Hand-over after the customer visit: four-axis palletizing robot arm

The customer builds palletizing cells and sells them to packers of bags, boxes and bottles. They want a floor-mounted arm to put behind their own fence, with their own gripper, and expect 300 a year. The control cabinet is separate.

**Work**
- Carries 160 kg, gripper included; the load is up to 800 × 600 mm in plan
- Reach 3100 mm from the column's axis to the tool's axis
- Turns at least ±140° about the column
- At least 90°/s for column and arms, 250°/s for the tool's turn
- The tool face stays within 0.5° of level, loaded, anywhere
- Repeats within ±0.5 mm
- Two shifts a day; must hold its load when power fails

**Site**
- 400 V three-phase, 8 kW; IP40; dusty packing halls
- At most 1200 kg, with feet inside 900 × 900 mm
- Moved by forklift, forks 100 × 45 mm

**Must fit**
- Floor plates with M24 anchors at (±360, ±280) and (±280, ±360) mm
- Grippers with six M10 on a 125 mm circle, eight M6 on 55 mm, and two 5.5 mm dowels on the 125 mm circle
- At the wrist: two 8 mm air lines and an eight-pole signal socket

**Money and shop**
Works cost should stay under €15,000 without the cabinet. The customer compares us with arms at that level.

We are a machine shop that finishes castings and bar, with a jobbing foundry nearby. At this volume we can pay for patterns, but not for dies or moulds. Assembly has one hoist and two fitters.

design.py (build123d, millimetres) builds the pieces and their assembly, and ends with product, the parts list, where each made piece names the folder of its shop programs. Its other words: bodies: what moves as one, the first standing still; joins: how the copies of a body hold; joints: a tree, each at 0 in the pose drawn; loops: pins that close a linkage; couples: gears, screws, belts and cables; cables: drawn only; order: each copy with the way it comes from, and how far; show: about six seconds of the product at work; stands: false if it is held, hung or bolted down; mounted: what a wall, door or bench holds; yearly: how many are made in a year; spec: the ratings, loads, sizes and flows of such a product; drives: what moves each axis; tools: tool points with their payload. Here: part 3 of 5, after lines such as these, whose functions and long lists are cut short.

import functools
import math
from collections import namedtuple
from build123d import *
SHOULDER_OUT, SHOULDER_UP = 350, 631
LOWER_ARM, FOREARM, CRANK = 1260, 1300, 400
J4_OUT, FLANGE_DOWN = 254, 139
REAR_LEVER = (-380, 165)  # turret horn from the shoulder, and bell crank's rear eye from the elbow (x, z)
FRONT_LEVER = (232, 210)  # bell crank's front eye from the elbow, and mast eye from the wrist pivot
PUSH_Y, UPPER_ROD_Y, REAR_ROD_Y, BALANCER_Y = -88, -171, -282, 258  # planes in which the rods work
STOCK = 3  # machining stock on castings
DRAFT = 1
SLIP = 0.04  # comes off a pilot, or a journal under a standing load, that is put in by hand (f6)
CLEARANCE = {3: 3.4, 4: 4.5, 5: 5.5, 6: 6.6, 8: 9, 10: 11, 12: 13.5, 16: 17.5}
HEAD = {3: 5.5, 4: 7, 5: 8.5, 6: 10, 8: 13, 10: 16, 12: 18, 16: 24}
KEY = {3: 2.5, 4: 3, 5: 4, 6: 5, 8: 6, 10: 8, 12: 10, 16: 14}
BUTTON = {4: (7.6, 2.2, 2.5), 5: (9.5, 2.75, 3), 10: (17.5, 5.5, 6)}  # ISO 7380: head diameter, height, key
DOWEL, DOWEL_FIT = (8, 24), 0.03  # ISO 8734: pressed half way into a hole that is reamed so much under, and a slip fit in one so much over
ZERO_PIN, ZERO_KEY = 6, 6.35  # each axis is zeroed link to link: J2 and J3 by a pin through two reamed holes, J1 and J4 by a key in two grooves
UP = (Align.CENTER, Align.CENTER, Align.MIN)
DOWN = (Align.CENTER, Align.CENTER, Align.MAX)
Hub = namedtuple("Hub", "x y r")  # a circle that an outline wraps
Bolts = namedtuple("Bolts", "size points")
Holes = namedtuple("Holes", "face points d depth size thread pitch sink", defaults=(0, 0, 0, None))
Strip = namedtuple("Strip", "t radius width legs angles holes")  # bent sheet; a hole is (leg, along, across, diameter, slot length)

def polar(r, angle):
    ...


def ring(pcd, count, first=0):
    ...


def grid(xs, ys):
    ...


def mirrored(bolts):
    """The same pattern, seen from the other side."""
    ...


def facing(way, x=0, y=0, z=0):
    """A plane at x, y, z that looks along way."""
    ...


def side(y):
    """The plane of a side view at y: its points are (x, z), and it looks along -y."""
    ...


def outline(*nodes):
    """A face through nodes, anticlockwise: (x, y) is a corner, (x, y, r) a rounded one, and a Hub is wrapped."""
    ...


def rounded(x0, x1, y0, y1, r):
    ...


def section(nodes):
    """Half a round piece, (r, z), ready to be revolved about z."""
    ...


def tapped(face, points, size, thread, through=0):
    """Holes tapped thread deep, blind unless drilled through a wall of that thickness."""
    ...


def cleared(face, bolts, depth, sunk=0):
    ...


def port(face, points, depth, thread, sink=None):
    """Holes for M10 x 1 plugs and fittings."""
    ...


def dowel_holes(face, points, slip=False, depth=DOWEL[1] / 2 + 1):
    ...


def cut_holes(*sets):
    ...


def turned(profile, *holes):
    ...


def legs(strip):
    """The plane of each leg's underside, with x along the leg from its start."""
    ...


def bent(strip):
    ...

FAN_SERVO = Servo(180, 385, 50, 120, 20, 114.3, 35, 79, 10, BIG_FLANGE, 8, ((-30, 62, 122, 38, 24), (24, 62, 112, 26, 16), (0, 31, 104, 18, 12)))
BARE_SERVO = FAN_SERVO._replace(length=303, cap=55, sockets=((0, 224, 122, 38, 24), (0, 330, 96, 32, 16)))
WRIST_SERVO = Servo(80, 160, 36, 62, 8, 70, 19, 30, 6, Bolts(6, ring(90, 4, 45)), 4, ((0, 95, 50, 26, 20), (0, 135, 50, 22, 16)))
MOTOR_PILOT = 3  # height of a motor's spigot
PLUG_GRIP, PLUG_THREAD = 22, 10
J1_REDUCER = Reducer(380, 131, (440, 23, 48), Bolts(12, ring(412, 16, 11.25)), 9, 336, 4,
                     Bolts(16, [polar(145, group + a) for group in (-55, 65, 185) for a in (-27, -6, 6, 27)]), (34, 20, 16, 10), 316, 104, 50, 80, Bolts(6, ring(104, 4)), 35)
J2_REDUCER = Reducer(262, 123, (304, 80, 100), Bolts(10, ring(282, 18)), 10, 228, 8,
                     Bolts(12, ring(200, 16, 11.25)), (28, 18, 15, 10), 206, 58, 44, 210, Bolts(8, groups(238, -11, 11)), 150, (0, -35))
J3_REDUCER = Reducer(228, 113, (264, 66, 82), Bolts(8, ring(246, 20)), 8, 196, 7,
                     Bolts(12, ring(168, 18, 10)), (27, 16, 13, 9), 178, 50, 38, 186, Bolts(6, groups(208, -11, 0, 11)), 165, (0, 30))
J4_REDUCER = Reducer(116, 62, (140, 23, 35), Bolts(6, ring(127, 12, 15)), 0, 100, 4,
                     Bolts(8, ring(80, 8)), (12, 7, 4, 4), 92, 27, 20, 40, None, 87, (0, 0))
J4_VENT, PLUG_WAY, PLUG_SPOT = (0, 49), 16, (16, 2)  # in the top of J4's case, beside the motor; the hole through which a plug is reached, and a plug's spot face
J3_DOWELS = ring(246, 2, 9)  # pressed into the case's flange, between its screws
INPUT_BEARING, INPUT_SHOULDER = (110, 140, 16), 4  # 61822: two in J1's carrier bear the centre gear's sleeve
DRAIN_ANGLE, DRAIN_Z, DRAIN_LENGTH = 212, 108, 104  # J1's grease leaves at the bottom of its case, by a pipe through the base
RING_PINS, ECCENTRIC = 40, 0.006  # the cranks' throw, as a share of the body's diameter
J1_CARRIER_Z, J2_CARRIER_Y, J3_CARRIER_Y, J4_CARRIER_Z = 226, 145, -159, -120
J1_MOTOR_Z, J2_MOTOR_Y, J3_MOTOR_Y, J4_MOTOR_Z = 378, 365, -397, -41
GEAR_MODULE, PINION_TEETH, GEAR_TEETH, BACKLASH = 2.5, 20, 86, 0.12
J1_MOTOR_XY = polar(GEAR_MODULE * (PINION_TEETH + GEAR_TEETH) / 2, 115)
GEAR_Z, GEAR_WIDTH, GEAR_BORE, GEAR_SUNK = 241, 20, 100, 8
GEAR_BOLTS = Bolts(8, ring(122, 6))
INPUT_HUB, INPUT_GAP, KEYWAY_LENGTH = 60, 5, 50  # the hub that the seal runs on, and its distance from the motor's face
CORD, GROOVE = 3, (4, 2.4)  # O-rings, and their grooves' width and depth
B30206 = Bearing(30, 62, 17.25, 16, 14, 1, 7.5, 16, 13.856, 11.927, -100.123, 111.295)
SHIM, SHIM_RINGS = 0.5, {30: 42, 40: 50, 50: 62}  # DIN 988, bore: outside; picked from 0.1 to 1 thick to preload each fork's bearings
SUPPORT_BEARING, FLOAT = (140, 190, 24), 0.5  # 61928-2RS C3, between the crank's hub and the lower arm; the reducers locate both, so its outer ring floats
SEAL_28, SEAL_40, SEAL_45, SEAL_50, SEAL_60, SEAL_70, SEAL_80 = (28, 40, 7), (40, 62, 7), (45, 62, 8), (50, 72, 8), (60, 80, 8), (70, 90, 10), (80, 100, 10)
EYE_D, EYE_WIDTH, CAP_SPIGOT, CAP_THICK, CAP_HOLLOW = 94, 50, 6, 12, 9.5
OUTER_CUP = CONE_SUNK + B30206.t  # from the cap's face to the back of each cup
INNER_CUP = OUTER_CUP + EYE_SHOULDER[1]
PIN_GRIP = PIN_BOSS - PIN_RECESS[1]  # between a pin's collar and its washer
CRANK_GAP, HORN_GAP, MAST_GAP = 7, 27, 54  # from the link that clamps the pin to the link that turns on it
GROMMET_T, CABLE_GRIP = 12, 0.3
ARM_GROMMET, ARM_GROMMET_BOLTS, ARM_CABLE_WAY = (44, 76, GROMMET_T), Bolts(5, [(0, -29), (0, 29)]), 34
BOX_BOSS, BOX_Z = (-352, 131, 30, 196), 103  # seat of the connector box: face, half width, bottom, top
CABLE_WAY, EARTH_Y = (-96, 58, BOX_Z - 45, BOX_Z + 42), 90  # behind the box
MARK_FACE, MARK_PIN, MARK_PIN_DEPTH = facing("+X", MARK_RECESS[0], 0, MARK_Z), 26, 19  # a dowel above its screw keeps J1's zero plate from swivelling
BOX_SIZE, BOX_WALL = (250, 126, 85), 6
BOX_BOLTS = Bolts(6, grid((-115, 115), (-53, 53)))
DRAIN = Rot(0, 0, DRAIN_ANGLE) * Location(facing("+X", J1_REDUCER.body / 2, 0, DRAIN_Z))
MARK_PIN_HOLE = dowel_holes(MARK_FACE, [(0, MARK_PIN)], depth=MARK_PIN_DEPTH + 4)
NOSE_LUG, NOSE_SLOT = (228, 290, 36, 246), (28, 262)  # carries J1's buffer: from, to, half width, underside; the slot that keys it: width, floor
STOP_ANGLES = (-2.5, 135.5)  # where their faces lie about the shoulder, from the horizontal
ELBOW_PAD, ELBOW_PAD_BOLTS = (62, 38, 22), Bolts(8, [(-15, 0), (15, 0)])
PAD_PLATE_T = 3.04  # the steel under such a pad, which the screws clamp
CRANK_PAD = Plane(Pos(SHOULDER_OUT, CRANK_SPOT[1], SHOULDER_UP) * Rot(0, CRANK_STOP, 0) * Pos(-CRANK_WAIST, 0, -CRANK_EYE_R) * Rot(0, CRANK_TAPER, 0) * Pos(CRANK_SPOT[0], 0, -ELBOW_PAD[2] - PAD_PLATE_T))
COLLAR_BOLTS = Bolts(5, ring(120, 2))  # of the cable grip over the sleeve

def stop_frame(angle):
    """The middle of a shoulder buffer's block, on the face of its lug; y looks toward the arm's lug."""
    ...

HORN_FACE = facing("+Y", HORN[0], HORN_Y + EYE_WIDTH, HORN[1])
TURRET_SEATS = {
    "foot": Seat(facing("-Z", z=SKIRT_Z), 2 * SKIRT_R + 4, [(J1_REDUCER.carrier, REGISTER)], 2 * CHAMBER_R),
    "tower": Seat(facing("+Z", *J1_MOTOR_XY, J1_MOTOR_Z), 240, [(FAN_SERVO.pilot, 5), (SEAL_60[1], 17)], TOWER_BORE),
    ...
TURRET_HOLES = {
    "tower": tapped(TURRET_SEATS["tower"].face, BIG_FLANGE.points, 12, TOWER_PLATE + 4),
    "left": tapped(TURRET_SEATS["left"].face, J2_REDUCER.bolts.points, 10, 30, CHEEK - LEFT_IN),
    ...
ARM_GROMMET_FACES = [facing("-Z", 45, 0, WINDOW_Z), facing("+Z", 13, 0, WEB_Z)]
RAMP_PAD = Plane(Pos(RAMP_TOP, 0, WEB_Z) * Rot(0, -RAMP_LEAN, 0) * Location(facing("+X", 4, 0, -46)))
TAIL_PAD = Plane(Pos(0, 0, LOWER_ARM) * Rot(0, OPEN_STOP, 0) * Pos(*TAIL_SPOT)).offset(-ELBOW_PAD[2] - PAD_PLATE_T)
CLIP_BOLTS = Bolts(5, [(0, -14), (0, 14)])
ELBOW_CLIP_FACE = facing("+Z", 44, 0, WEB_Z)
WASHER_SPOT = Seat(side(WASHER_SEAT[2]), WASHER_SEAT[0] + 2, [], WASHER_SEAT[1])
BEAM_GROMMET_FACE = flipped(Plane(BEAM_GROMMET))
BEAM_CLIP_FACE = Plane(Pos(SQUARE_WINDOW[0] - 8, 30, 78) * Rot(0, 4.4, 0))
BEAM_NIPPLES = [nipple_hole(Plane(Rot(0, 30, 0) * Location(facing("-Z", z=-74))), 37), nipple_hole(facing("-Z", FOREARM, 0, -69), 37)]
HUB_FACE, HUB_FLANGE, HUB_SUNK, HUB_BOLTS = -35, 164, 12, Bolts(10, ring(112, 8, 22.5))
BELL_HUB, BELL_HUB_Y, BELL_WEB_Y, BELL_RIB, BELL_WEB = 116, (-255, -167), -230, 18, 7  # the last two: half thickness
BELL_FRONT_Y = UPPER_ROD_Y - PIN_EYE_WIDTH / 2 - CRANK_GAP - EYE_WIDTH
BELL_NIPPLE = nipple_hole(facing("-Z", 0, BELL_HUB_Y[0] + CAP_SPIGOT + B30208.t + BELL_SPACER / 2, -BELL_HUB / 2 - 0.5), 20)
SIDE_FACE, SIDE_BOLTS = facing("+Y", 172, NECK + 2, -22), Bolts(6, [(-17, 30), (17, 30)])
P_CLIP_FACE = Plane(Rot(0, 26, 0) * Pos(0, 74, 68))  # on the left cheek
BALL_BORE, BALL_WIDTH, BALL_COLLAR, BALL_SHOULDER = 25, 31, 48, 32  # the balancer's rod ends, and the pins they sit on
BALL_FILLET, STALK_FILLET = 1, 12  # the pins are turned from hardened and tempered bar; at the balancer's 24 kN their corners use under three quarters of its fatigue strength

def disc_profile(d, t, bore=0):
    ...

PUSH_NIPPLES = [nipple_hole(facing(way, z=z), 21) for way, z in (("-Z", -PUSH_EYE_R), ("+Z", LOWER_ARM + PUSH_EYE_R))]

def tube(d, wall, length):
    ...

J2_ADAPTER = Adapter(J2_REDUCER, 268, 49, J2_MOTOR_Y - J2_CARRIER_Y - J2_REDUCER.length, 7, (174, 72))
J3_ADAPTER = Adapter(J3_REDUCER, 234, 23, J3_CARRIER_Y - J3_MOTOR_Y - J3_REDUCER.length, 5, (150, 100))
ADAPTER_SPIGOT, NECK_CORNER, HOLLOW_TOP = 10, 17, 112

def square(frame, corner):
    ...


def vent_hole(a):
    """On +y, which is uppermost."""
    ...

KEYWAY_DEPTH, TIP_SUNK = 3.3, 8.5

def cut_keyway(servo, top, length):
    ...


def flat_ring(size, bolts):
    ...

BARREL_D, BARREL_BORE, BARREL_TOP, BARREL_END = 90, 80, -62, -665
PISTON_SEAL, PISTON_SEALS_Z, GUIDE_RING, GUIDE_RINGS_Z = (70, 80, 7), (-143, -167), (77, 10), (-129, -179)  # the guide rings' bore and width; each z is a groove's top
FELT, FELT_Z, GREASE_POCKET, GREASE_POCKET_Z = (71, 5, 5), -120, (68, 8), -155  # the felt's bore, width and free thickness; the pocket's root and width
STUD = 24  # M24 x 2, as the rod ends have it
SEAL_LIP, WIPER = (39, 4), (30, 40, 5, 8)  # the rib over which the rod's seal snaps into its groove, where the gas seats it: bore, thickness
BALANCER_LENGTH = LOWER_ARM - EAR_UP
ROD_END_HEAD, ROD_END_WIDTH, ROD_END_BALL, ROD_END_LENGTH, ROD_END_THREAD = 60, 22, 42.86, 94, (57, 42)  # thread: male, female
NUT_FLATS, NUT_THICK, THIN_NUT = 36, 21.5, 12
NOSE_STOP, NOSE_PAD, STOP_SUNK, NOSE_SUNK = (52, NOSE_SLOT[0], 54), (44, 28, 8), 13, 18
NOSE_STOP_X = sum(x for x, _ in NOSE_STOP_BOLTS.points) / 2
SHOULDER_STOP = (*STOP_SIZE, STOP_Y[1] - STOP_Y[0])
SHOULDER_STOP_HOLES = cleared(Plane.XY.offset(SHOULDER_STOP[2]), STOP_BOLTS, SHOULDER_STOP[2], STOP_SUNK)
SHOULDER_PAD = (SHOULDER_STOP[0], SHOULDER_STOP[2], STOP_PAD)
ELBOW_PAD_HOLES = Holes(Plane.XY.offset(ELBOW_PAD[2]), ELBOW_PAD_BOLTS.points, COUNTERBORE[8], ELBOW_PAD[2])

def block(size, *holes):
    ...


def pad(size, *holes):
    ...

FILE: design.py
def make_shoulder_stop():
    return block(SHOULDER_STOP, SHOULDER_STOP_HOLES)


def make_nose_pad():
    return pad(NOSE_PAD)


def make_shoulder_pad():
    return pad(SHOULDER_PAD)


def make_elbow_pad():
    return pad(ELBOW_PAD, ELBOW_PAD_HOLES)


def make_pad_plate():
    return pad((*ELBOW_PAD[:2], PAD_PLATE_T), cleared(Plane.XY.offset(PAD_PLATE_T), ELBOW_PAD_BOLTS, PAD_PLATE_T))


# ---------------------------------------------------------------- covers and brackets; z along a cover is counted from its motor's face
COVER_HALF, COVER_FLAT, COVER_T, COVER_BEND, COVER_FROM, COVER_TO = 108, 73, 1.52, 2, 98, 510
COVER_SCREWS, COVER_EYE = ((-38, 216), (38, 216), (0, 340)), (35, 235)  # across, along
COVER_END_T = 1.9  # carries the fan, and is stiff enough to be tumbled
COVER_END_Z = COVER_TO - COVER_END_T
COVER_MIDDLE = (COVER_FROM + COVER_END_Z) / 2
SETBACK = (COVER_BEND + COVER_T) * math.tan(math.radians(22.5))
COVER_LEGS = (COVER_FLAT - SETBACK, (COVER_HALF - COVER_FLAT) * math.sqrt(2) - 2 * SETBACK, 2 * (COVER_FLAT - SETBACK))

COVER = Strip(COVER_T, COVER_BEND, COVER_END_Z - COVER_FROM, (*COVER_LEGS, *COVER_LEGS[1::-1]), (45,) * 4,
              [*[(leg, u if leg == 0 else COVER_LEGS[0] - u, COVER_MIDDLE - z, CLEARANCE[5], 0) for leg in (0, 4) for u, z in COVER_SCREWS[1:]],
               (2, COVER_LEGS[0] - COVER_EYE[0], COVER_MIDDLE - COVER_EYE[1], CLEARANCE[8], 0)])
GRILLE_RADII, GRILLE_SLOT, GRILLE_SPOKE = range(14, 63, 8), 5, 4
FAN_SIDE, FAN_DEPTH, FAN_FLANGE, FAN_BORE, FAN_HUB, FAN_BLADES, FAN_STRUT = 120, 38, 5, 115.6, 54, 5, 4.5
FAN_BOLTS = Bolts(4, grid((-52.5, 52.5), (-52.5, 52.5)))
CABLE_PLATE = Strip(2.28, 0, 84, (150,), (), [(0, 130, -12, CLEARANCE[8], 0), *[(0, x, 28, 5, 12) for x in (25, 65, 105)]])
BUNDLE_D, TIE, TIE_SLOT = 22, (3.6, 1.2), (3, 4)  # the five lines drawn together; the strap's width and thickness; the slots that it is drawn tight through
CABLE_CLIP = Strip(1.9, 2, 44, (40, 18), (90,), [*[(0, 8, y, CLEARANCE[5], 0) for _, y in CLIP_BOLTS.points], *[(1, 10, s * (BUNDLE_D + TIE_SLOT[0] + 0.2) / 2, *TIE_SLOT) for s in (-1, 1)]])
MAST_TAG = Strip(3.04, 3, 40, (28, 84), (90,), [(0, 12, -10, CLEARANCE[5], 0), (0, 12, 10, CLEARANCE[5], 0), (1, 52, 0, 12, 22)])
SOCKET_HOLE, UNION_HOLE, BRACKET_RISE = 16.2, 14.2, 42
SIDE_BRACKET = Strip(2.28, 2.5, 57, (78, 30), (90,), [*[(0, BRACKET_RISE - y, x, CLEARANCE[6], 0) for x, y in SIDE_BOLTS.points], (0, BRACKET_RISE, 0, SOCKET_HOLE, 0),
                                                      (1, 17, -14, UNION_HOLE, 0), (1, 17, 14, UNION_HOLE, 0)])
ZERO_PLATE = Strip(4.76, 0, 62, (80,), (), [(0, 29, 0, CLEARANCE[8], 0), (0, 80, 0, ZERO_KEY, 10)])
ZERO_PLATE_PIN = dowel_holes(Plane.XY.offset(ZERO_PLATE.t), [(ZERO_PLATE.holes[0][1] + MARK_PIN, 0)], True, ZERO_PLATE.t)


def make_cover_half():
    return bent(COVER)


def make_cover_end():
    with BuildPart() as end:
        with BuildSketch():
            with BuildSketch(mode=Mode.PRIVATE) as slots:
                for r in reversed(GRILLE_RADII):
                    Circle(r + GRILLE_SLOT / 2)
                    Circle(r - GRILLE_SLOT / 2, mode=Mode.SUBTRACT)
                Rectangle(2 * COVER_HALF, GRILLE_SPOKE, mode=Mode.SUBTRACT)
                Rectangle(GRILLE_SPOKE, 2 * COVER_HALF, mode=Mode.SUBTRACT)
            add(outline(*[(*p, COVER_BEND + COVER_T) for p in square(2 * COVER_HALF, COVER_HALF - COVER_FLAT)]))
            add(slots.sketch, mode=Mode.SUBTRACT)
            with Locations(*FAN_BOLTS.points):
                Circle(CLEARANCE[FAN_BOLTS.size] / 2, mode=Mode.SUBTRACT)
        extrude(amount=COVER_END_T)
    return end.part


def make_cable_plate():
    return bent(CABLE_PLATE)


def make_cable_clip():
    return bent(CABLE_CLIP)


def make_mast_tag():
    return bent(MAST_TAG)


def make_side_bracket():
    return bent(SIDE_BRACKET)


def make_zero_plate():
    with BuildPart() as plate:
        add(bent(ZERO_PLATE))
        cut_holes(ZERO_PLATE_PIN)
    return plate.part


# ---------------------------------------------------------------- connector box
CONNECTOR_X, CONNECTOR_CUT, CONNECTOR_BOLTS = (-76, -6), (35, 65), Bolts(4, grid((-16, 16), (-41.5, 41.5)))  # size 10B housings
UNION_POINTS = [(45, -22), (45, 22)]
BOARD_X, BOARD_SIZE, BOARD_T, BOARD_POST, BOARD_BOLTS = 83, (50, 92), 1.6, 20, Bolts(3, grid((-20, 20), (-40, 40)))
BOARD_PLUG, BOARD_CELLS = (0, 36), [(-10, 22.5), (10, 22.5)]  # the cells' plus ends
HOLDER_PEG, HOLDER_PEGS = 2.6, [(6, -2.75), (-6, -49.25)]  # of an AA holder, from its plus end
HATCH, HATCH_CUT, HATCH_BOLTS = (52, 84, 1.9), (42, 60), Bolts(4, [(0, -36), (0, 36)])  # the cells are changed through it
BOX_BACK = Plane.XY.offset(BOX_SIZE[2])
BOARD_FACE = facing("-Z", BOARD_X, 0, BOX_SIZE[2] - BOX_WALL - BOARD_POST)
BOX_HOLES = [cleared(BOX_BACK, BOX_BOLTS, BOX_SIZE[2]), Holes(BOX_BACK, UNION_POINTS, UNION_HOLE + 0.3, BOX_WALL),
             tapped(BOX_BACK, [(u + x, y) for u in CONNECTOR_X for x, y in CONNECTOR_BOLTS.points] + [(BOARD_X + x, y) for x, y in HATCH_BOLTS.points], 4, BOX_WALL, BOX_WALL)]
BOARD_HOLES = tapped(BOARD_FACE, BOARD_BOLTS.points, 3, 9)

# The harness: each line's diameter, its place in the box, and its place in J1's sleeve.
Lead = namedtuple("Lead", "d box lane")
LANES = ring(46, 9) + ring(14, 2)
CONTACTS = [[(x + 7 * (-1) ** k, 11 * k - 22) for k in range(5)] for x in CONNECTOR_X]
LEADS = {"J1 power": Lead(12, CONTACTS[0][4], LANES[2]), "J1 encoder": Lead(7, CONTACTS[1][4], LANES[1]),
         "J2 power": Lead(12, CONTACTS[0][3], LANES[4]), "J2 encoder": Lead(7, CONTACTS[1][3], LANES[5]),
         "J3 power": Lead(12, CONTACTS[0][2], LANES[6]), "J3 encoder": Lead(7, CONTACTS[1][2], LANES[7]),
         "J4 power": Lead(8, CONTACTS[0][1], LANES[0]), "J4 encoder": Lead(7, CONTACTS[1][1], LANES[8]), "tool": Lead(6, CONTACTS[1][0], LANES[3]),
         "air 1": Lead(8, UNION_POINTS[0], LANES[9]), "air 2": Lead(8, UNION_POINTS[1], LANES[10])}

WRIST_LINES = dict(zip(("J4 power", "J4 encoder", "tool", "air 1", "air 2"), ring(20, 5)))  # and the place of each in an arm's grommet

# Grommets grip the lines, so that each joint bends or twists them in between and nothing pulls on a contact.
# The harness is built and tested on the bench, with the box and its grommet; its plugs pass every hole one by one.
# The other grommets are slit with a knife from each hole to the rim, and screwed on round the lines
BASE_GROMMET = (CABLE_WAY[0] - 4, CABLE_WAY[1] + 9, -57, 57)  # bonded to eight ribs of the box; a pull on the lines bears on the base round the cable way
GROMMET_RIBS, GROMMET_RIB = grid((-84, -40, 4, 48), (-55, 55)), (7, 14, 2)  # about as thick as the wall, so that they freeze with it
TURRET_GROMMET, GROMMET_RING = 132, (132, SEAL_80[0] + 4, 4.76)
TURRET_GROMMET_SCREWS, ARM_GROMMET_SCREWS = (cleared(Plane.XY.offset(GROMMET_T), bolts, GROMMET_T) for bolts in (COLLAR_BOLTS, ARM_GROMMET_BOLTS))
BOX_PLACES, SLEEVE_PLACES = {name: lead.box for name, lead in LEADS.items()}, {name: lead.lane for name, lead in LEADS.items()}


def grommet_holes(places):
    """places: where each line lies, by its name."""
    sizes = sorted({LEADS[name].d for name in places})
    return [Holes(Plane.XY.offset(GROMMET_T), [point for name, point in places.items() if LEADS[name].d == d], d - CABLE_GRIP, GROMMET_T) for d in sizes]


def make_base_grommet():
    with BuildPart() as grommet:
        extrude(rounded(*BASE_GROMMET, 4), amount=GROMMET_T)
        cut_holes(*grommet_holes(BOX_PLACES))
    return grommet.part


def make_turret_grommet():
    return turned(disc_profile(TURRET_GROMMET, GROMMET_T), TURRET_GROMMET_SCREWS, *grommet_holes(SLEEVE_PLACES))


def make_arm_grommet():
    return pad(ARM_GROMMET, ARM_GROMMET_SCREWS, *grommet_holes(WRIST_LINES))


def make_grommet_ring():
    return flat_ring(GROMMET_RING, COLLAR_BOLTS)


def make_battery_hatch():
    return pad(HATCH, cleared(Plane.XY.offset(HATCH[2]), HATCH_BOLTS, HATCH[2]))


@functools.cache
def connector_box_casting():
    wide, tall, deep = BOX_SIZE
    with BuildPart() as box:
        with BuildSketch(Plane.XY.offset(-STOCK)):
            RectangleRounded(wide + 3, tall + 3, 10)
        extrude(amount=deep + STOCK, taper=DRAFT)
        with BuildSketch(Plane.XY.offset(-STOCK)):
            RectangleRounded(wide + 3 - 2 * BOX_WALL, tall + 3 - 2 * BOX_WALL, 5)
            with Locations(*[(x + math.copysign(6, x), y + math.copysign(6, y)) for x, y in BOX_BOLTS.points]):
                RectangleRounded(26, 26, 7, mode=Mode.SUBTRACT)
        extrude(amount=deep + STOCK - BOX_WALL, taper=DRAFT, mode=Mode.SUBTRACT)
        with Locations(BOARD_FACE):
            with Locations(*BOARD_BOLTS.points):
                Cone(5.5, 4.5, BOARD_POST + 1, align=DOWN)
        with BuildSketch(Plane.XY.offset(deep - 1)):
            with Locations(*GROMMET_RIBS):
                RectangleRounded(*GROMMET_RIB)
        extrude(amount=GROMMET_T + 1 - deep, taper=DRAFT)
        with BuildSketch(BOX_BACK):
            with Locations(*[(x, 0) for x in CONNECTOR_X]):
                RectangleRounded(*CONNECTOR_CUT, 5)
            with Locations((BOARD_X, 0)):
                RectangleRounded(*HATCH_CUT, 6)
        extrude(amount=-BOX_WALL, mode=Mode.SUBTRACT)
    return box.part


def make_connector_box():
    with BuildPart() as box:
        add(connector_box_casting())
        split(bisect_by=Plane.XY)  # the rim is faced
        cut_holes(*BOX_HOLES, BOARD_HOLES)
    return box.part


def make_battery_board():
    with BuildPart() as board:
        with BuildSketch():
            Rectangle(*BOARD_SIZE)
            with Locations(*BOARD_BOLTS.points):
                Circle(1.6, mode=Mode.SUBTRACT)
            with Locations(*BOARD_CELLS):
                with Locations(*HOLDER_PEGS):
                    Circle(HOLDER_PEG / 2, mode=Mode.SUBTRACT)
        extrude(amount=BOARD_T)
    return board.part


# ---------------------------------------------------------------- bought: servo motors
def servo_levels(s):
    """Where the stator begins and ends, and where the rear bearing and the brake begin."""
    k = s.frame / 180
    return k, 34 * k, s.length - 104 * k, s.length - 94 * k, s.length - 66 * k


def cover_holes(s):
    """Tapped bosses on all four sides of a fan-cooled motor, which carry its cover and lifting eyes."""
    sides = [Plane(Rot(0, 0, 90 * k) * Location(facing("+X", COVER_HALF - COVER_T))) for k in range(4 * (s == FAN_SERVO))]
    return [h for f in sides for h in (tapped(f, COVER_SCREWS, 5, 12), tapped(f, [(-COVER_EYE[0], COVER_EYE[1])], 8, 15))]


def socket_faces(s):
    return [facing("+X", reach, y, z) for y, z, reach, _, _ in s.sockets]


def socket_holes(s):
    return [Holes(f, [(0, 0)], size[4], PLUG_THREAD + 1, size[4], PLUG_THREAD + 1, 1) for f, size in zip(socket_faces(s), s.sockets)]


def tip_hole(s):
    return tapped(facing("-Z", z=-s.shaft_length), [(0, 0)], s.tip_screw, 3 * s.tip_screw)


def make_servo_housing(s):
    k, first, last, rear, brake = servo_levels(s)
    half, flat = s.frame / 2, 58 * k
    with BuildPart() as housing:
        extrude(outline(*square(s.frame, NECK_CORNER * k)), amount=s.flange)
        arm = [(half, -flat, 3 * k), (half, flat, 3 * k), (flat, flat, 10 * k)]
        extrude(outline(*[(x * c - y * n, x * n + y * c, r) for c, n in ring(2, 4) for x, y, r in arm]), amount=s.length)
        revolve(section([(0, s.length + s.cap), (s.cap_d / 2, s.length + s.cap, 7 * k), (s.cap_d / 2, 1), (s.pilot / 2 - SLIP / 2, 1), (s.pilot / 2 - SLIP / 2, -MOTOR_PILOT, 0.5), (0, -MOTOR_PILOT)]), Axis.Z)
        for face, (_, _, reach, wide, _) in zip(socket_faces(s), s.sockets):
            extrude(face * rounded(-wide / 2, wide / 2, -wide / 2, wide / 2, 4), amount=30 * k - reach)
        if cover_holes(s):
            add([Solid.make_cylinder(h.size + 2, 20, Plane(h.face.from_local_coords(p), z_dir=-h.face.z_dir)) for h in cover_holes(s) for p in h.points])
        shaft, seat = s.shaft / 2 + 3 * k, 40 * k
        revolve(section([(0, s.length + s.cap - 8 * k), (s.cap_d / 2 - 18 * k, s.length + s.cap - 8 * k), (s.cap_d / 2 - 18 * k, s.length), (shaft, s.length), (shaft, s.length - 12 * k), (72 * k, s.length - 12 * k), (72 * k, brake),
                         (shaft, brake), (shaft, rear + 18 * k), (seat, rear + 18 * k), (seat, rear), (79 * k, rear), (79 * k, 26 * k), (seat, 26 * k), (seat, 8 * k), (shaft, 8 * k), (shaft, -MOTOR_PILOT), (0, -MOTOR_PILOT)]),
                Axis.Z, mode=Mode.SUBTRACT)
        cut_holes(cleared(Plane.XY.offset(s.flange), s.bolts, s.flange), *cover_holes(s), *socket_holes(s))
    return housing.part


def make_servo_stator(s):
    """Twelve wound teeth, with the windings' heads at both ends."""
    k, first, last, _, _ = servo_levels(s)
    with BuildPart() as stator:
        with BuildSketch(Plane.XY.offset(first + 22 * k)):
            Circle(79 * k)
            Circle(48 * k, mode=Mode.SUBTRACT)
            with PolarLocations(53 * k, 12):
                Rectangle(14 * k, 4 * k, mode=Mode.SUBTRACT)
        extrude(amount=last - first - 44 * k)
        revolve(section([(61 * k, last, 3 * k), (75 * k, last, 3 * k), (75 * k, first, 3 * k), (61 * k, first, 3 * k)]), Axis.Z)
    return stator.part


def make_servo_rotor(s):
    k, first, last, rear, brake = servo_levels(s)
    journal = s.shaft / 2 + 2.5 * k
    with BuildPart() as rotor:
        revolve(section([(0, s.length + 20 * k), (6 * k, s.length + 20 * k), (6 * k, s.length - 14 * k), (journal, s.length - 14 * k), (journal, rear), (journal + 4 * k, rear), (journal + 4 * k, last - 22 * k), (47 * k, last - 22 * k),
                         (47 * k, first + 22 * k), (journal + 4 * k, first + 22 * k), (journal + 4 * k, 26 * k), (journal, 26 * k), (journal, -MOTOR_PILOT), (s.shaft / 2, -MOTOR_PILOT), (s.shaft / 2, -s.shaft_length, 1), (0, -s.shaft_length)]), Axis.Z)
        with Locations((0, 0, -INPUT_GAP - 3)):  # the key
            Box(s.shaft / 2 + KEYWAY_DEPTH - 0.3, s.key, 0.5 * s.shaft_length, align=(Align.MIN, Align.CENTER, Align.MAX))
        cut_holes(tip_hole(s))
    return rotor.part


def ball_bearing(bore, od, width, play=0.0):
    """Both rings and the balls, as one."""
    wall, pitch = (od - bore) * 0.13, (od + bore) / 4
    ball = min(width * 0.42, (od - bore) / 4 - wall * 0.6)
    with BuildPart() as bearing:
        with BuildSketch():
            for r, mode in ((od / 2, Mode.ADD), (od / 2 - wall, Mode.SUBTRACT), (bore / 2 + wall, Mode.ADD), (bore / 2 + play, Mode.SUBTRACT)):
                Circle(r, mode=mode)
        extrude(amount=width)
        with Locations((0, 0, width / 2)):
            with PolarLocations(pitch, min(round(pitch / ball * 1.6), 20)):
                Sphere(ball)
    return bearing.part


def roller_bearing(bore, od, width, play):
    """Both rings and the crossed rollers, as one."""
    wall, pitch, roller = (od - bore) * 0.13, (od + bore) / 4, 0.65 * width
    count = 2 * round(0.4 * math.pi * pitch / roller)
    with BuildPart() as bearing:
        with BuildSketch():
            for r, mode in ((od / 2, Mode.ADD), (od / 2 - wall, Mode.SUBTRACT), (bore / 2 + wall, Mode.ADD), (bore / 2 + play, Mode.SUBTRACT)):
                Circle(r, mode=mode)
        extrude(amount=width)
        with Locations(*[Rot(0, 0, 360 * k / count) * Pos(pitch, 0, width / 2) * Rot(0, 45 * (-1) ** k, 0) for k in range(count)]):
            Cylinder(roller / 2, roller)
    return bearing.part


def make_servo_bearing(s):
    k = s.frame / 180
    return ball_bearing(s.shaft + 5 * k, 80 * k, 18 * k, 0.02)


def make_servo_brake(s):
    """Spring-applied: counter plate, friction disc, armature and coil."""
    k, _, _, _, z = servo_levels(s)
    r = s.shaft / 2 + 2.6 * k
    return turned([(r + 8 * k, z + 54 * k), (71 * k, z + 54 * k), (71 * k, z + 22 * k), (66 * k, z + 22 * k), (66 * k, z + 21 * k), (71 * k, z + 21 * k), (71 * k, z + 13 * k), (58 * k, z + 13 * k), (58 * k, z + 6 * k), (71 * k, z + 6 * k),
                   (71 * k, z), (r + 8 * k, z), (r + 8 * k, z + 6 * k), (r, z + 6 * k), (r, z + 13 * k), (r + 8 * k, z + 13 * k)])


def make_servo_encoder(s):
    """Multi-turn absolute encoder, with its board on top."""
    k, z = s.frame / 180, s.length
    return turned([(0, z + 34 * k), (38 * k, z + 34 * k), (38 * k, z + 31 * k), (30 * k, z + 31 * k), (30 * k, z + 5 * k), (38 * k, z + 5 * k), (38 * k, z), (6.1 * k, z), (6.1 * k, z + 22 * k), (0, z + 22 * k)])


def make_plug(thread):
    return turned([(0, PLUG_GRIP), (thread / 2 + 3, PLUG_GRIP, 2), (thread / 2 + 3, 0), (thread / 2, 0), (thread / 2, -PLUG_THREAD, 0.5), (0, -PLUG_THREAD)])


# ---------------------------------------------------------------- bought: cycloidal reducers; teeth are drawn as their pitch circles
def reducer_levels(r):
    """Where the discs, the second main bearing and the planets begin; the main bearings' outside; the pins' circle and radius."""
    plate, race, disc, _ = r.levels
    discs = plate + race + 1
    second = discs + 2 * disc + 1.5
    return discs, second, second + race + 1.5, r.race + 2 * race, r.race / 2 + 0.7 * race, 0.2 * race


def end_holes(r):
    return [tapped(Plane.XY.offset(r.length), r.end.points, r.end.size, 8, 8) if r == J1_REDUCER else tapped(Plane.XY.offset(r.length), r.end.points, r.end.size, 2.5 * r.end.size)] if r.end else []


def out_holes(r):
    return tapped(facing("-Z"), mirrored(r.out).points, r.out.size, r.levels[0] - 1)


def case_port(r):
    """J1's, J2's and J3's drain, at the bottom of the case; J3's is turned a little, to pass between the adapter's screws. J4's vent, on top."""
    if r == J1_REDUCER:
        return port(Plane(Location(facing("-Z", z=J1_CARRIER_Z)).inverse() * DRAIN), [(0, 0)], 36, 10)
    if r == J4_REDUCER:
        return port(Plane.XY.offset(r.length), [J4_VENT], 12, 9)
    face = Rot(0, 0, 90 if r == J2_REDUCER else -70) * Location(facing("+X", r.body / 2, 0, r.length - ADAPTER_SPIGOT - 5))
    return port(Plane(face), [(0, 0)], (r.body - r.mouth) / 2 + 1, 13, PLUG_SPOT)


def fill_ports(r):
    return [port(facing("-Z"), [r.fill], reducer_levels(r)[0], 9)] if r.fill else []


def make_reducer_case(r):
    discs, second, planets, od, pins, pin = reducer_levels(r)
    flange, low, high = r.flange
    body, room = (r.body - SLIP) / 2, max(r.mouth / 2, r.crank + r.planet + 2)
    mouth = [(room, r.length - 8), (r.mouth / 2, r.length - 8)] if room > r.mouth / 2 else []
    with BuildPart() as case:
        revolve(section([(r.mouth / 2, r.length, 0.5), (body, r.length, 1), (body, high), (flange / 2, high, 0.5), (flange / 2, low, 0.5), (body, low), (body, r.nose, 1), (r.carrier / 2 + 0.3, r.nose), (r.carrier / 2 + 0.3, r.levels[0]),
                         (od / 2, r.levels[0]), (od / 2, discs - 1), (pins, discs - 1), (pins, second), (od / 2, second), (od / 2, planets - 1.5), (room, planets - 1.5), *mouth]), Axis.Z)
        add([Solid.make_cylinder(pin, second - discs, Plane((*p, discs - 0.5))) for p in ring(2 * pins, RING_PINS)])
        from_carrier = r in (J1_REDUCER, J4_REDUCER)
        cut_holes(cleared(facing("-Z", z=low) if from_carrier else Plane.XY.offset(high), r.bolts, high - low, r.sunk), *end_holes(r), case_port(r))
        if r == J3_REDUCER:
            cut_holes(dowel_holes(facing("-Z", z=low), [(x, -y) for x, y in J3_DOWELS]))
    return case.part


def make_main_bearing(r):
    return (roller_bearing if r == J4_REDUCER else ball_bearing)(r.race, reducer_levels(r)[3], r.levels[1], 0.02)


def input_bearing_levels():
    """One in the output flange of J1's carrier, and one in its hold flange."""
    return 1, reducer_levels(J1_REDUCER)[1] + J1_REDUCER.levels[1] - INPUT_BEARING[2]


def make_reducer_carrier(r):
    """Output flange and hold flange, tied by three columns through the discs."""
    discs, second, planets, *_ = reducer_levels(r)
    bore = r.crank - r.planet + 2
    with BuildPart() as carrier:
        revolve(section([(0, discs - 1), (r.race / 2, discs - 1), (r.race / 2, r.levels[0]), ((r.carrier - SLIP) / 2, r.levels[0]), ((r.carrier - SLIP) / 2, 0, 1), (0, 0)]), Axis.Z)
        with BuildSketch(Plane.XY.offset(discs - 1)):
            with PolarLocations(1.1 * r.crank, 3, 60):
                Circle(0.33 * r.crank)
        extrude(amount=second - discs + 1)
        with Locations((0, 0, second)):
            Cylinder(r.race / 2, r.levels[1], align=UP)
        with BuildSketch(Plane.XY.offset(r.levels[0])):
            Circle(bore)
            with PolarLocations(r.crank, 3):
                Circle(0.25 * r.crank)
        extrude(amount=r.length, mode=Mode.SUBTRACT)
        if r == J1_REDUCER:
            (_, od, width), (near, far) = INPUT_BEARING, input_bearing_levels()
            seats = [(od / 2, 0), (od / 2, near + width), (od / 2 - INPUT_SHOULDER, near + width), (od / 2 - INPUT_SHOULDER, far), (od / 2, far), (od / 2, far + width)]
            revolve(section([(0, 0), *seats, (0, far + width)]), Axis.Z, mode=Mode.SUBTRACT)
        cut_holes(out_holes(r), *fill_ports(r))
    return carrier.part


def make_cycloid_disc(r):
    """One lobe fewer than the case has pins."""
    *_, pins, pin = reducer_levels(r)
    throw, steps = ECCENTRIC * r.body, 4 * (RING_PINS - 1)
    mean = pins - pin - 2 * throw - 0.3
    with BuildPart() as disc:
        with BuildSketch():
            with BuildLine():
                Spline([polar(mean + throw * math.cos(math.pi * k / 2), 360 * k / steps) for k in range(steps)], periodic=True)
            make_face()
            Circle(r.crank - r.planet + 2 + throw, mode=Mode.SUBTRACT)
            with PolarLocations(r.crank, 3):
                Circle(0.36 * r.crank, mode=Mode.SUBTRACT)
            with PolarLocations(1.1 * r.crank, 3, 60):
                Circle(0.33 * r.crank + 1.2 * throw, mode=Mode.SUBTRACT)
        extrude(amount=r.levels[2])
    return disc.part


def disc_places(r):
    throw, z = ECCENTRIC * r.body, reducer_levels(r)[0]
    return [Pos(throw, 0, z), Pos(-throw, 0, z + r.levels[2] + 0.5)]


def make_crankshaft(r):
    """With its two eccentrics, and its planet gear on top."""
    planets = reducer_levels(r)[2]
    with BuildPart() as shaft:
        with Locations((0, 0, r.levels[0])):
            Cylinder(0.25 * r.crank, planets - r.levels[0], align=UP)
        with Locations(*disc_places(r)):
            Cylinder(0.36 * r.crank, r.levels[2], align=UP)
        with Locations((0, 0, planets)):
            Cylinder(r.planet, r.levels[3], align=UP)
    return shaft.part


def make_input_gear(r, servo, motor_z):
    """Keyed on the motor's shaft, and held by a screw in its tip; z = 0 is the motor's face."""
    hub, sun, tip = (INPUT_HUB if servo.shaft > 20 else 28) / 2, r.crank - r.planet - 0.1, -servo.shaft_length
    end, hole = reducer_levels(r)[2] - 1 - motor_z, CLEARANCE[servo.tip_screw] / 2
    with BuildPart() as gear:
        revolve(section([(servo.shaft / 2, -INPUT_GAP, 0.5), (hub, -INPUT_GAP, 1), (hub, tip - 6, 2), (sun, tip - 6), (sun, end, 0.5), (hole, end), (hole, tip), (servo.shaft / 2, tip)]), Axis.Z)
        cut_keyway(servo, -INPUT_GAP, 0.64 * servo.shaft_length)
    return gear.part


INPUT_FLANGE = tapped(facing("-Z", z=J1_CARRIER_Z - GEAR_Z), GEAR_BOLTS.points, 8, 14, 14)


def make_j1_input_sleeve():
    """The hollow reducer's sun gear, on a sleeve whose flange carries the centre gear."""
    r, top = J1_REDUCER, J1_CARRIER_Z - GEAR_Z
    end, bore, sun = reducer_levels(r)[2] + r.levels[3], SEAL_80[0] / 2 + 3, r.crank - r.planet - 0.1
    journal, (near, far) = INPUT_BEARING[0] / 2, input_bearing_levels()
    collar, clip = journal + INPUT_SHOULDER - 1, far + INPUT_BEARING[2]
    return turned([(bore, end), (sun, end), (sun, clip + 1), (collar, clip + 1), (collar, clip), (journal, clip), (journal, near), (collar, near), (collar, -1), (70, -1), (70, top),
                   ((GEAR_BORE - SLIP) / 2, top), ((GEAR_BORE - SLIP) / 2, top - 6, 1), (bore, top - 6)], INPUT_FLANGE)


# ---------------------------------------------------------------- bought: standard parts
def make_bearing_cup(b):
    slope = math.tan(math.radians(b.angle))
    return turned([(0.04 + (b.cw - b.apex) * slope, b.cw), (b.od / 2, b.cw), (b.od / 2, 0, 0.6 * b.corner), (0.04 - b.apex * slope, 0)])


def make_bearing_cone(b):
    half = math.radians(b.angle - b.lean)
    slope, long = math.tan(math.radians(b.lean) - half), 0.68 * b.b
    low, high = b.t - 0.87 * b.b, b.t - 0.19 * b.b
    r_low, r_high = (low - b.apex) * slope + 0.05, (high - b.apex) * slope + 0.05
    with BuildPart() as cone:
        revolve(section([(b.bore / 2, b.t - b.b), (r_low + 0.12 * b.roller, b.t - b.b), (r_low + 0.12 * b.roller, low), (r_low, low), (r_high, high), (r_high + 0.35 * b.roller, high),
                         (r_high + 0.35 * b.roller, b.t), (b.bore / 2, b.t, 0.6 * b.corner)]), Axis.Z)
        with Locations(*[Rot(0, 0, 360 * k / b.n) * Pos(0, 0, b.apex) * Rot(0, b.lean, 0) * Pos(0, 0, b.s) for k in range(b.n)]):
            Cone((b.s - long / 2) * math.tan(half), (b.s + long / 2) * math.tan(half), long)
    return cone.part


def make_support_ring(outer):
    bore, od, width = SUPPORT_BEARING
    wall = 0.13 * (od - bore)
    with BuildPart() as part:
        add(tube(od, wall, width) if outer else tube(bore + 2 * wall, wall, width))
        if not outer:
            with Locations((0, 0, width / 2)):
                with PolarLocations((od + bore) / 4 - 0.25, 24):
                    Sphere((od - bore) / 4 - wall + 0.2)
    return part.part


def make_shaft_seal(size):
    """Its rubber jacket is larger than the bore, and its lip smaller than the shaft."""
    (d, od, w), oversize = size, 0.3
    r, h = (d - oversize) / 2, (od - d) / 2 + oversize
    case = [(0.93, 0), (1, 0.1), (1, 0.9), (0.93, 1), (0.76, 1), (0.72, 0.95), (0.72, 0.28)]
    lip = [(0.3, 0.28), (0.25, 0.42), (0.3, 0.56), (0.3, 0.76), (0.36, 0.8), (0.36, 0.88), (0.3, 0.95), (0.23, 0.95), (0, 0.72), (0.205, 0.28), (0.22, 0)]
    return turned([(r + a * h, b * w) for a, b in case] + [(r + a * w, b * w) for a, b in lip])


def make_u_cup(size):
    """Its two lips stand out, and are pressed back by the faces that it seals."""
    (d, od, w), lip = size, 0.4
    return turned([(d / 2 - lip, w), (d / 2 + 1.5, w), ((d + od) / 4, w / 2), (od / 2 - 1.5, w), (od / 2 + lip, w), (od / 2, w / 2), (od / 2, 0), (d / 2, 0), (d / 2, w / 2)])


def make_wiper():
    d, od, case, height = WIPER
    return turned([(d / 2 + 1, case), (od / 2 + 0.1, case), (od / 2 + 0.1, 0), (d / 2 + 2.5, 0), (d / 2 + 0.7, case - height), (d / 2 - 0.3, case - height)])


def make_guide_ring():
    """A strip that is wound into its groove."""
    bore, width = GUIDE_RING
    with BuildPart() as band:
        add(tube(BARREL_BORE - SLIP, (BARREL_BORE - SLIP - bore) / 2, width))
        Box(BARREL_BORE, 2, width, align=(Align.MIN, Align.CENTER, Align.MIN), mode=Mode.SUBTRACT)
    return band.part


def make_felt_ring():
    """A strip that is wound into its groove; the bore squeezes it by a tenth."""
    bore, width, thick = FELT
    return tube(bore + 2 * thick, thick, width)


def make_o_ring(bore):
    with BuildPart() as part:
        Torus((bore + CORD) / 2, CORD / 2)
    return part.part


def hexagon(flats, z, height, mode=Mode.ADD):
    extrude(Face(Wire.make_polygon([(*p, z) for p in ring(flats / math.cos(math.radians(30)), 6)])), amount=height, mode=mode)


@functools.cache
def make_screw(size, length):
    """ISO 4762."""
    with BuildPart() as screw:
        revolve(section([(0, size), (HEAD[size] / 2, size, size / 10), (HEAD[size] / 2, 0), (size / 2, 0), (size / 2, -length, 0.5), (0, -length)]), Axis.Z)
        hexagon(KEY[size], 0.45 * size, size, Mode.SUBTRACT)
    return screw.part


@functools.cache
def make_button_screw(size, length):
    """ISO 7380."""
    d, height, key = BUTTON[size]
    with BuildPart() as screw:
        revolve(section([(0, height), (0.2 * d, height), (0.38 * d, 0.65 * height), (d / 2, 0.15 * height), (d / 2, 0), (size / 2, 0), (size / 2, -length, 0.5), (0, -length)]), Axis.Z)
        hexagon(key, 0.3 * height, height, Mode.SUBTRACT)
    return screw.part


def make_set_screw(size, length):
    """ISO 4026."""
    with BuildPart() as screw:
        revolve(section([(0, 0), (size / 2, 0), (size / 2, -length, 0.1 * size), (0, -length)]), Axis.Z)
        hexagon(size / 2, -0.65 * size, size, Mode.SUBTRACT)
    return screw.part


def make_nut(thread, flats, height):
    with BuildPart() as nut:
        hexagon(flats, 0, height)
        Cylinder(thread / 2, height, align=UP, mode=Mode.SUBTRACT)
    return nut.part


def make_lock_nut():
    """ISO 10511, M4."""
    with BuildPart() as nut:
        add(make_nut(4, 7, 3.2))
        revolve(section([(2, 3.2), (3.3, 3.2), (3.3, 5, 0.5), (2, 5)]), Axis.Z)
    return nut.part


def make_grease_plug():
    with BuildPart() as plug:
        revolve(section([(0, 3), (7, 3, 0.5), (7, 0), (5, 0), (5, -8, 0.7), (0, -8)]), Axis.Z)
        hexagon(5, -2, 5, Mode.SUBTRACT)
    return plug.part


SEALING_RING = (10.2, 14, 1)  # DIN 7603
DRAIN_SOCKET = port(Plane.XY.offset(DRAIN_LENGTH), [(0, 0)], 13, 10)


def make_drain_pipe():
    with BuildPart() as pipe:
        hexagon(14, 0, DRAIN_LENGTH)
        revolve(section([(0, 0), (5, 0), (5, -8, 0.7), (0, -8)]), Axis.Z)
        Hole(2.5)
        cut_holes(DRAIN_SOCKET)
    return pipe.part


def make_breather():
    with BuildPart() as breather:
        revolve(section([(0, 8), (5.5, 8, 1.5), (5.5, 0), (5, 0), (5, -7, 0.7), (3, -7), (3, 5), (0, 5)]), Axis.Z)
        hexagon(13, 0, 4)
    return breather.part


def make_grease_nipple():
    """DIN 3405 A, M6, with a funnel in its hexagon."""
    with BuildPart() as nipple:
        hexagon(7, 0, 3)
        revolve(section([(0, 0), (3, 0), (3, -6, 0.6), (0, -6)]), Axis.Z)
        revolve(section([(0, 3), (3, 3), (1, 1), (1, -6), (0, -6)]), Axis.Z, mode=Mode.SUBTRACT)
    return nipple.part


def make_dowel():
    """The end with the lead goes in first."""
    (d, length), lead = DOWEL, 1.6
    with BuildPart() as pin:
        with Locations((0, 0, lead)):
            Cylinder(d / 2, length - lead, align=UP)
        fillet(pin.edges().sort_by(Axis.Z)[-1], 0.08 * d)
        Cone(d / 2 - lead * math.tan(math.radians(15)), d / 2, lead, align=UP)
    return pin.part


P_CLIP_W, P_CLIP_T, P_CLIP_LINER, P_CLIP_BEND, P_CLIP_HOLE = 12, 0.8, 1.5, 1.5, 5.3
P_CLIP_SCREW, P_CLIP_END, P_CLIP_RUN, P_CLIP_ARC, P_CLIP_WIDE = 16, 22, 8.41, 301, 14.4  # from the bundle's axis to screw and end; the liner's straight, arc and width
P_CLIP_AXIS, P_CLIP_LEGS = BUNDLE_D / 2 + P_CLIP_LINER + P_CLIP_T, 2 * P_CLIP_T + 0.2


def make_cable_tie():
    """Round the bundle on z, and through the two slots of a clip that lies on its -y side."""
    r, (wide, t) = BUNDLE_D / 2, TIE
    with BuildPart() as tie:
        with BuildSketch():
            add(outline(Hub(0, 0, r + t), (-r - t, -r - CABLE_CLIP.t - t, t), (r + t, -r - CABLE_CLIP.t - t, t)))
            add(outline(Hub(0, 0, r), (-r, -r - CABLE_CLIP.t), (r, -r - CABLE_CLIP.t)), mode=Mode.SUBTRACT)
        extrude(amount=wide / 2, both=True)
        with Locations((0, r + 2.5)):
            Box(6, 4.5, 6.5)
    return tie.part


def make_p_clip_band():
    """z = 0 lies on the work; the bundle runs along y."""
    r, b, upper = P_CLIP_AXIS - P_CLIP_T / 2, P_CLIP_BEND + P_CLIP_T / 2, P_CLIP_LEGS - P_CLIP_T / 2
    fall = math.degrees(math.asin((P_CLIP_AXIS - upper - b) / (r + b)))
    bend_x = polar(r + b, fall)[0]
    with BuildPart() as band:
        with BuildLine(Plane.XZ) as path:
            Line((P_CLIP_END, P_CLIP_T / 2), (0, P_CLIP_T / 2))
            CenterArc((0, P_CLIP_AXIS), r, -90, -270 - fall)
            CenterArc((bend_x, upper + b), b, 180 - fall, 90 + fall)
            Line((bend_x, upper), (P_CLIP_END, upper))
        with BuildSketch(facing("-X", P_CLIP_END, 0, P_CLIP_T / 2)):
            Rectangle(P_CLIP_W, P_CLIP_T)
        sweep(path=path.line)
        with Locations((P_CLIP_SCREW, 0)):
            Cylinder(P_CLIP_HOLE / 2, 10, mode=Mode.SUBTRACT)
        fillet(band.edges().filter_by(Axis.Z).group_by(Axis.X)[-1], 0.4 * P_CLIP_W)
    return band.part


def make_p_clip_liner():
    """A rubber channel that grips the band's edges."""
    with BuildPart() as liner:
        with BuildSketch(Plane.YZ) as channel:
            with Locations((0, (P_CLIP_T + P_CLIP_LINER - 0.8) / 2)):
                Rectangle(P_CLIP_WIDE, P_CLIP_T + P_CLIP_LINER + 0.8)
            with Locations((0, P_CLIP_T / 2)):
                Rectangle(P_CLIP_W + 0.1, P_CLIP_T + 0.1, mode=Mode.SUBTRACT)
            with Locations((0, -0.5)):
                Rectangle(P_CLIP_W - 4, 1.2, mode=Mode.SUBTRACT)
        extrude(amount=P_CLIP_RUN)
        revolve(channel.sketch, Axis((0, 0, P_CLIP_AXIS), (0, 1, 0)), P_CLIP_ARC)
        split(bisect_by=Plane.XY)
    return liner.part


def make_eye_bolt():
    with BuildPart() as bolt:
        revolve(section([(0, 6), (2.2, 6), (10, 2.7), (10, 0), (4, 0), (4, -13, 0.7), (0, -13)]), Axis.Z)
        with Locations(Location((0, 0, 18), (90, 0, 0))):
            Torus(14, 4)
    return bolt.part

def make_rod_end(female):
    neck = ROD_END_BALL / 4 + ROD_END_HEAD / 4
    with BuildPart() as body:
        with Locations(side(0)):
            Cylinder(ROD_END_HEAD / 2, ROD_END_WIDTH)
        fillet(body.edges().filter_by(GeomType.CIRCLE), 0.15 * ROD_END_WIDTH)
        if female:
            revolve(section([(0, -neck), (16.75, -neck), (16.75, -ROD_END_LENGTH), (0, -ROD_END_LENGTH)]), Axis.Z)
            hexagon(NUT_FLATS, -ROD_END_LENGTH, 12)
            with Locations((0, 0, -ROD_END_LENGTH)):
                Cylinder(STUD / 2, ROD_END_THREAD[1], align=UP, mode=Mode.SUBTRACT)
        else:
            revolve(section([(0, -neck), (0.58 * STUD, -neck), (STUD / 2, ROD_END_THREAD[0] - ROD_END_LENGTH), (STUD / 2, -ROD_END_LENGTH, 1.5), (0, -ROD_END_LENGTH)]), Axis.Z)
        Sphere(ROD_END_BALL / 2 + 0.03, mode=Mode.SUBTRACT)
    return body.part


def make_rod_end_ball():
    with BuildPart() as ball:
        Sphere(ROD_END_BALL / 2)
        Box(ROD_END_BALL, BALL_WIDTH, ROD_END_BALL, mode=Mode.INTERSECT)
        with Locations(side(0)):
            Cylinder(BALL_BORE / 2, BALL_WIDTH, mode=Mode.SUBTRACT)
        chamfer(ball.edges().filter_by(GeomType.CIRCLE).filter_by(lambda e: abs(e.radius - BALL_BORE / 2) < 0.01), BALL_FILLET)
    return ball.part


def make_gauge():
    """Pressure gauge on a charging valve, with a tapered thread."""
    with BuildPart() as gauge:
        revolve(section([(0, 42), (28, 42, 4), (28, 16, 4), (8, 16), (8, 2), (5, 2), (5, -10, 0.5), (0, -10)]), Axis.Z)
        hexagon(17, 4, 12)
    return gauge.part


def make_shim(bore):
    return turned([(bore / 2 + 0.1, SHIM), (SHIM_RINGS[bore] / 2 - 0.1, SHIM), (SHIM_RINGS[bore] / 2 - 0.1, 0), (bore / 2 + 0.1, 0)])


LUG_PALM, LUG_TUBE, LUG_END, LOCK_WASHER = (10, 1.7), 5.5, 18, (6.1, 9.9, 1.6)


def make_earth_lug():
    wide, t = LUG_PALM
    with BuildPart() as lug:
        with BuildSketch():
            SlotCenterPoint((2.5, 0), (5, 0), wide)
            Circle(3.2, mode=Mode.SUBTRACT)
        extrude(amount=t)
        with Locations(facing("-X", LUG_END, 0, LUG_TUBE / 2 + 0.05)):
            Cylinder(LUG_TUBE / 2, 10, align=UP)
    return lug.part


def make_fan_frame():
    """With ribbed corners, so that its screws clamp through solid plastic."""
    with BuildPart() as frame:
        with BuildSketch(Plane.XY, Plane.XY.offset(FAN_DEPTH - FAN_FLANGE)):
            RectangleRounded(FAN_SIDE, FAN_SIDE, 6)
        extrude(amount=FAN_FLANGE)
        Cylinder(FAN_SIDE / 2 - 0.2, FAN_DEPTH, align=UP)
        Cylinder(FAN_BORE / 2, FAN_DEPTH, align=UP, mode=Mode.SUBTRACT)
        with BuildSketch():
            Circle(FAN_HUB / 2)
            Rectangle(FAN_BORE + 1, FAN_STRUT)
            Rectangle(FAN_STRUT, FAN_BORE + 1)
        extrude(amount=FAN_STRUT)
        Cylinder(4, 20, align=UP)  # bearing post
        with Locations(*FAN_BOLTS.points):
            Cylinder(5, FAN_DEPTH, align=UP)
        cut_holes(Holes(Plane.XY.offset(FAN_DEPTH), FAN_BOLTS.points, 4.3, FAN_DEPTH))
    return frame.part


def make_fan_rotor():
    low, high = FAN_STRUT + 0.4, FAN_DEPTH - 0.5
    with BuildPart() as rotor:
        with Locations((0, 0, low)):
            Cylinder(FAN_HUB / 2, high - low, align=UP)
        with Locations(*[Rot(0, 0, 360 * k / FAN_BLADES) * Pos(37, 0, (low + high) / 2) * Rot(45, 0, 0) for k in range(FAN_BLADES)]):
            Box(34, 40, 1.5)
        Cylinder(4.04, 20.2, align=UP, mode=Mode.SUBTRACT)
    return rotor.part


def make_heavy_connector():
    """Size 10B bulkhead housing, with its insert, its hood and its two locking levers."""
    with BuildPart() as part:
        with BuildSketch():
            RectangleRounded(43, 93, 4)
            with Locations(*CONNECTOR_BOLTS.points):
                Circle(CLEARANCE[4] / 2, mode=Mode.SUBTRACT)
        extrude(amount=4)
        extrude(rounded(-21.5, 21.5, -36.5, 36.5, 5), amount=29)
        extrude(Plane.XY.offset(29) * rounded(-20, 20, -35, 35, 6), amount=48, taper=6)
        extrude(rounded(-16, 16, -30, 30, 4), amount=-12)
        with BuildSketch(Plane.XY.offset(20)):
            add([rounded(-28.5, 28.5, *ends, 3) for ends in ((-53, -12), (12, 53))])
            Rectangle(42, 94, mode=Mode.SUBTRACT)
        extrude(amount=9)
    return part.part


def make_bulkhead(thread, flats, above, below, bore):
    """A panel socket or an air union: a hexagon on z = 0, and a thread for its nut under it."""
    with BuildPart() as part:
        revolve(section([(0, above), (thread / 2, above, 0.6), (thread / 2, -below, 0.6), (0, -below)]), Axis.Z)
        hexagon(flats, 0, 4)
        if bore:
            Hole(bore / 2)
    return part.part


# ---------------------------------------------------------------- where everything stands, with all axes at zero
ROBOT = Rot(0, 0, -90)
SHOULDER = ROBOT * Pos(SHOULDER_OUT, 0, SHOULDER_UP)
ELBOW = SHOULDER * Pos(0, 0, LOWER_ARM)
WRIST = ELBOW * Pos(FOREARM, 0, 0)
CRANK_PIN, TAIL_PIN = SHOULDER * Pos(-CRANK, PUSH_Y, 0), ELBOW * Pos(-CRANK, PUSH_Y, 0)
BALANCER = ELBOW * Pos(0, BALANCER_Y, 0)
EAR_BALL = BALANCER * Pos(0, 0, -BALANCER_LENGTH)
OVER = Rot(180, 0, 0)


def on(frame, plane):
    return frame * Location(plane)


def up(z):
    return Pos(0, 0, z)


def mouths(frame, holes):
    """Where the holes of a piece in frame begin, under their spot faces."""
    return [on(frame, holes.face) * Pos(x, y, -holes.sink[1] if holes.sink else 0) for x, y in holes.points]


J1_UNIT, J2_UNIT, J3_UNIT = on(ROBOT, facing("-Z", z=J1_CARRIER_Z)), on(SHOULDER, facing("+Y", y=J2_CARRIER_Y)), on(SHOULDER, side(J3_CARRIER_Y))
J4_UNIT = WRIST * Pos(J4_OUT, 0, J4_CARRIER_Z)
J1_MOTOR = ROBOT * Pos(*J1_MOTOR_XY, J1_MOTOR_Z)
J2_MOTOR = on(SHOULDER, facing("+Y", y=J2_MOTOR_Y)) * Rot(0, 0, 180)
J3_MOTOR = on(SHOULDER, side(J3_MOTOR_Y)) * Rot(0, 0, -90)
J4_MOTOR = WRIST * Pos(J4_OUT, 0, J4_MOTOR_Z) * Rot(0, 0, 180)
J2_MOUNT, J3_MOUNT = J2_MOTOR * up(-J2_ADAPTER.length), J3_MOTOR * up(-J3_ADAPTER.length) * Rot(0, 0, 90)
COVERS = [J1_MOTOR * Rot(0, 0, 90), J2_MOTOR]
MESH = math.degrees(math.atan2(*J1_MOTOR_XY[::-1]))  # the line of centres of J1's spur stage
J1_ROTOR = J1_MOTOR * Rot(0, 0, MESH + 180 + 180 / PINION_TEETH)
GEAR = ROBOT * up(GEAR_Z) * Rot(0, 0, MESH)
FLANGE = on(WRIST, facing("-Z", J4_OUT, 0, -FLANGE_DOWN))
BOX = on(ROBOT, facing("-X", BOX_BOSS[0], 0, BOX_Z))
BOARD, HATCH_SEAT, EARTH = on(BOX, BOARD_FACE) * up(BOARD_T) * OVER, BOX * Pos(BOARD_X, 0, BOX_SIZE[2]), BOX * Pos(EARTH_Y, 0) * Rot(0, 0, -90)
NOSE_BLOCK = on(ROBOT, facing("-Z", NOSE_STOP_X, 0, NOSE_SLOT[1]))
STOPS = [on(ROBOT, stop_frame(a)) for a in STOP_ANGLES]
SUPPORT = on(SHOULDER, facing("+Y", y=HUB_FACE))
BRACKET = on(WRIST, SIDE_FACE) * Pos(0, BRACKET_RISE) * Rot(0, 0, -90)
UNIONS = [*[BOX * Pos(x, y, BOX_SIZE[2]) for x, y in UNION_POINTS], *[on(BRACKET, legs(SIDE_BRACKET)[1]) * Pos(x, y) * OVER for _, x, y, _, _ in SIDE_BRACKET.holes[3:]]]
CONNECTORS = [BOX * Pos(x, 0, BOX_SIZE[2]) for x in CONNECTOR_X]
SOCKETS = [[on(motor, face) for face in socket_faces(s)] for motor, s in ((J1_MOTOR, FAN_SERVO), (J2_MOTOR, FAN_SERVO), (J3_MOTOR, BARE_SERVO), (J4_MOTOR, WRIST_SERVO))]
CLIPS = [on(SHOULDER, ELBOW_CLIP_FACE), on(ELBOW, BEAM_CLIP_FACE) * Rot(0, 0, 90)]
CLIP_PLACES = [clip * Pos(-CABLE_CLIP.holes[0][1], 0, CABLE_CLIP.t) * OVER for clip in CLIPS]
BEAM_TIE, WRIST_CLIP = on(on(CLIP_PLACES[1], legs(CABLE_CLIP)[1]), facing("-X", CABLE_CLIP.holes[2][1], 0, -BUNDLE_D / 2)), on(WRIST, P_CLIP_FACE) * Pos(0, P_CLIP_SCREW) * Rot(0, 0, -90)
ARM_GROMMET_SEATS = [*[on(SHOULDER, face) for face in ARM_GROMMET_FACES], on(ELBOW, BEAM_GROMMET_FACE)]
ARM_GROMMETS = [seat * turn for seat, turn in zip(ARM_GROMMET_SEATS, (up(GROMMET_T) * OVER, Pos(), up(GROMMET_T) * OVER))]  # z runs toward the wrist
PADS = [on(SHOULDER, RAMP_PAD), on(SHOULDER, TAIL_PAD), on(ROBOT, CRANK_PAD)]
EAR_SEAT_FACE, WASHER_FACE = on(ROBOT, TURRET_SEATS["ear"].face), on(SHOULDER, WASHER_SPOT.face)
J2_FILL, J3_FILL, J4_FILL = (mouths(unit, *fill_ports(r))[0] for unit, r in ((J2_UNIT, J2_REDUCER), (J3_UNIT, J3_REDUCER), (J4_UNIT, J4_REDUCER)))
GREASE_PIPES = [ROBOT * DRAIN, J3_FILL]
GREASE_PORTS = [*mouths(ROBOT, TURRET_HOLES["grease"]),  # J1's fill and vent
                *mouths(J2_MOUNT, vent_hole(J2_ADAPTER)), *mouths(J2_UNIT, case_port(J2_REDUCER)), *mouths(J3_MOUNT, vent_hole(J3_ADAPTER)), *mouths(J3_UNIT, case_port(J3_REDUCER)),
                *[on(pipe, DRAIN_SOCKET.face) for pipe in GREASE_PIPES], J2_FILL, J4_FILL, *mouths(J4_UNIT, case_port(J4_REDUCER))]
NIPPLES = [on(link, holes.face) for link, sets in ((CRANK_PIN, PUSH_NIPPLES), (ELBOW, [*BEAM_NIPPLES, BELL_NIPPLE])) for holes in sets]
DOWELS = [*[on(ROBOT, TURRET_SEATS["right"].face) * Pos(x, y, DOWEL[1] / 2) * OVER for x, y in J3_DOWELS], *[mouth * up(-MARK_PIN_DEPTH) for mouth in mouths(ROBOT, MARK_PIN_HOLE)]]

# The faces under the caps of the four overhung pivots, looking out: mast, bell crank front, bell crank rear, horn.
MAST = WRIST * Pos(FRONT_LEVER[0], 0, FRONT_LEVER[1])
BELL_FRONT, BELL_REAR = ELBOW * Pos(FRONT_LEVER[0], 0, FRONT_LEVER[1]), ELBOW * Pos(REAR_LEVER[0], 0, REAR_LEVER[1])
EYES = [on(MAST, side(UPPER_ROD_Y - EYE_WIDTH / 2)), on(BELL_FRONT, side(BELL_FRONT_Y)), on(BELL_REAR, side(REAR_ROD_Y - EYE_WIDTH / 2)) * Rot(0, 0, 90), on(ROBOT, HORN_FACE)]
PINS = [eye * up(-EYE_WIDTH - gap) for eye, gap in zip(EYES, (MAST_GAP, CRANK_GAP, CRANK_GAP, HORN_GAP))]
PIN_BACKS = [pin * up(-PIN_GRIP) * OVER for pin in PINS]
EYE_BEARINGS = [p for eye in EYES for p in (eye * up(-INNER_CUP) * OVER, eye * up(-OUTER_CUP))]
CONE_SPACERS = [eye * up(B30206.b - B30206.t - INNER_CUP) for eye in EYES]
BELL = on(ELBOW, side(BELL_HUB_Y[0]))
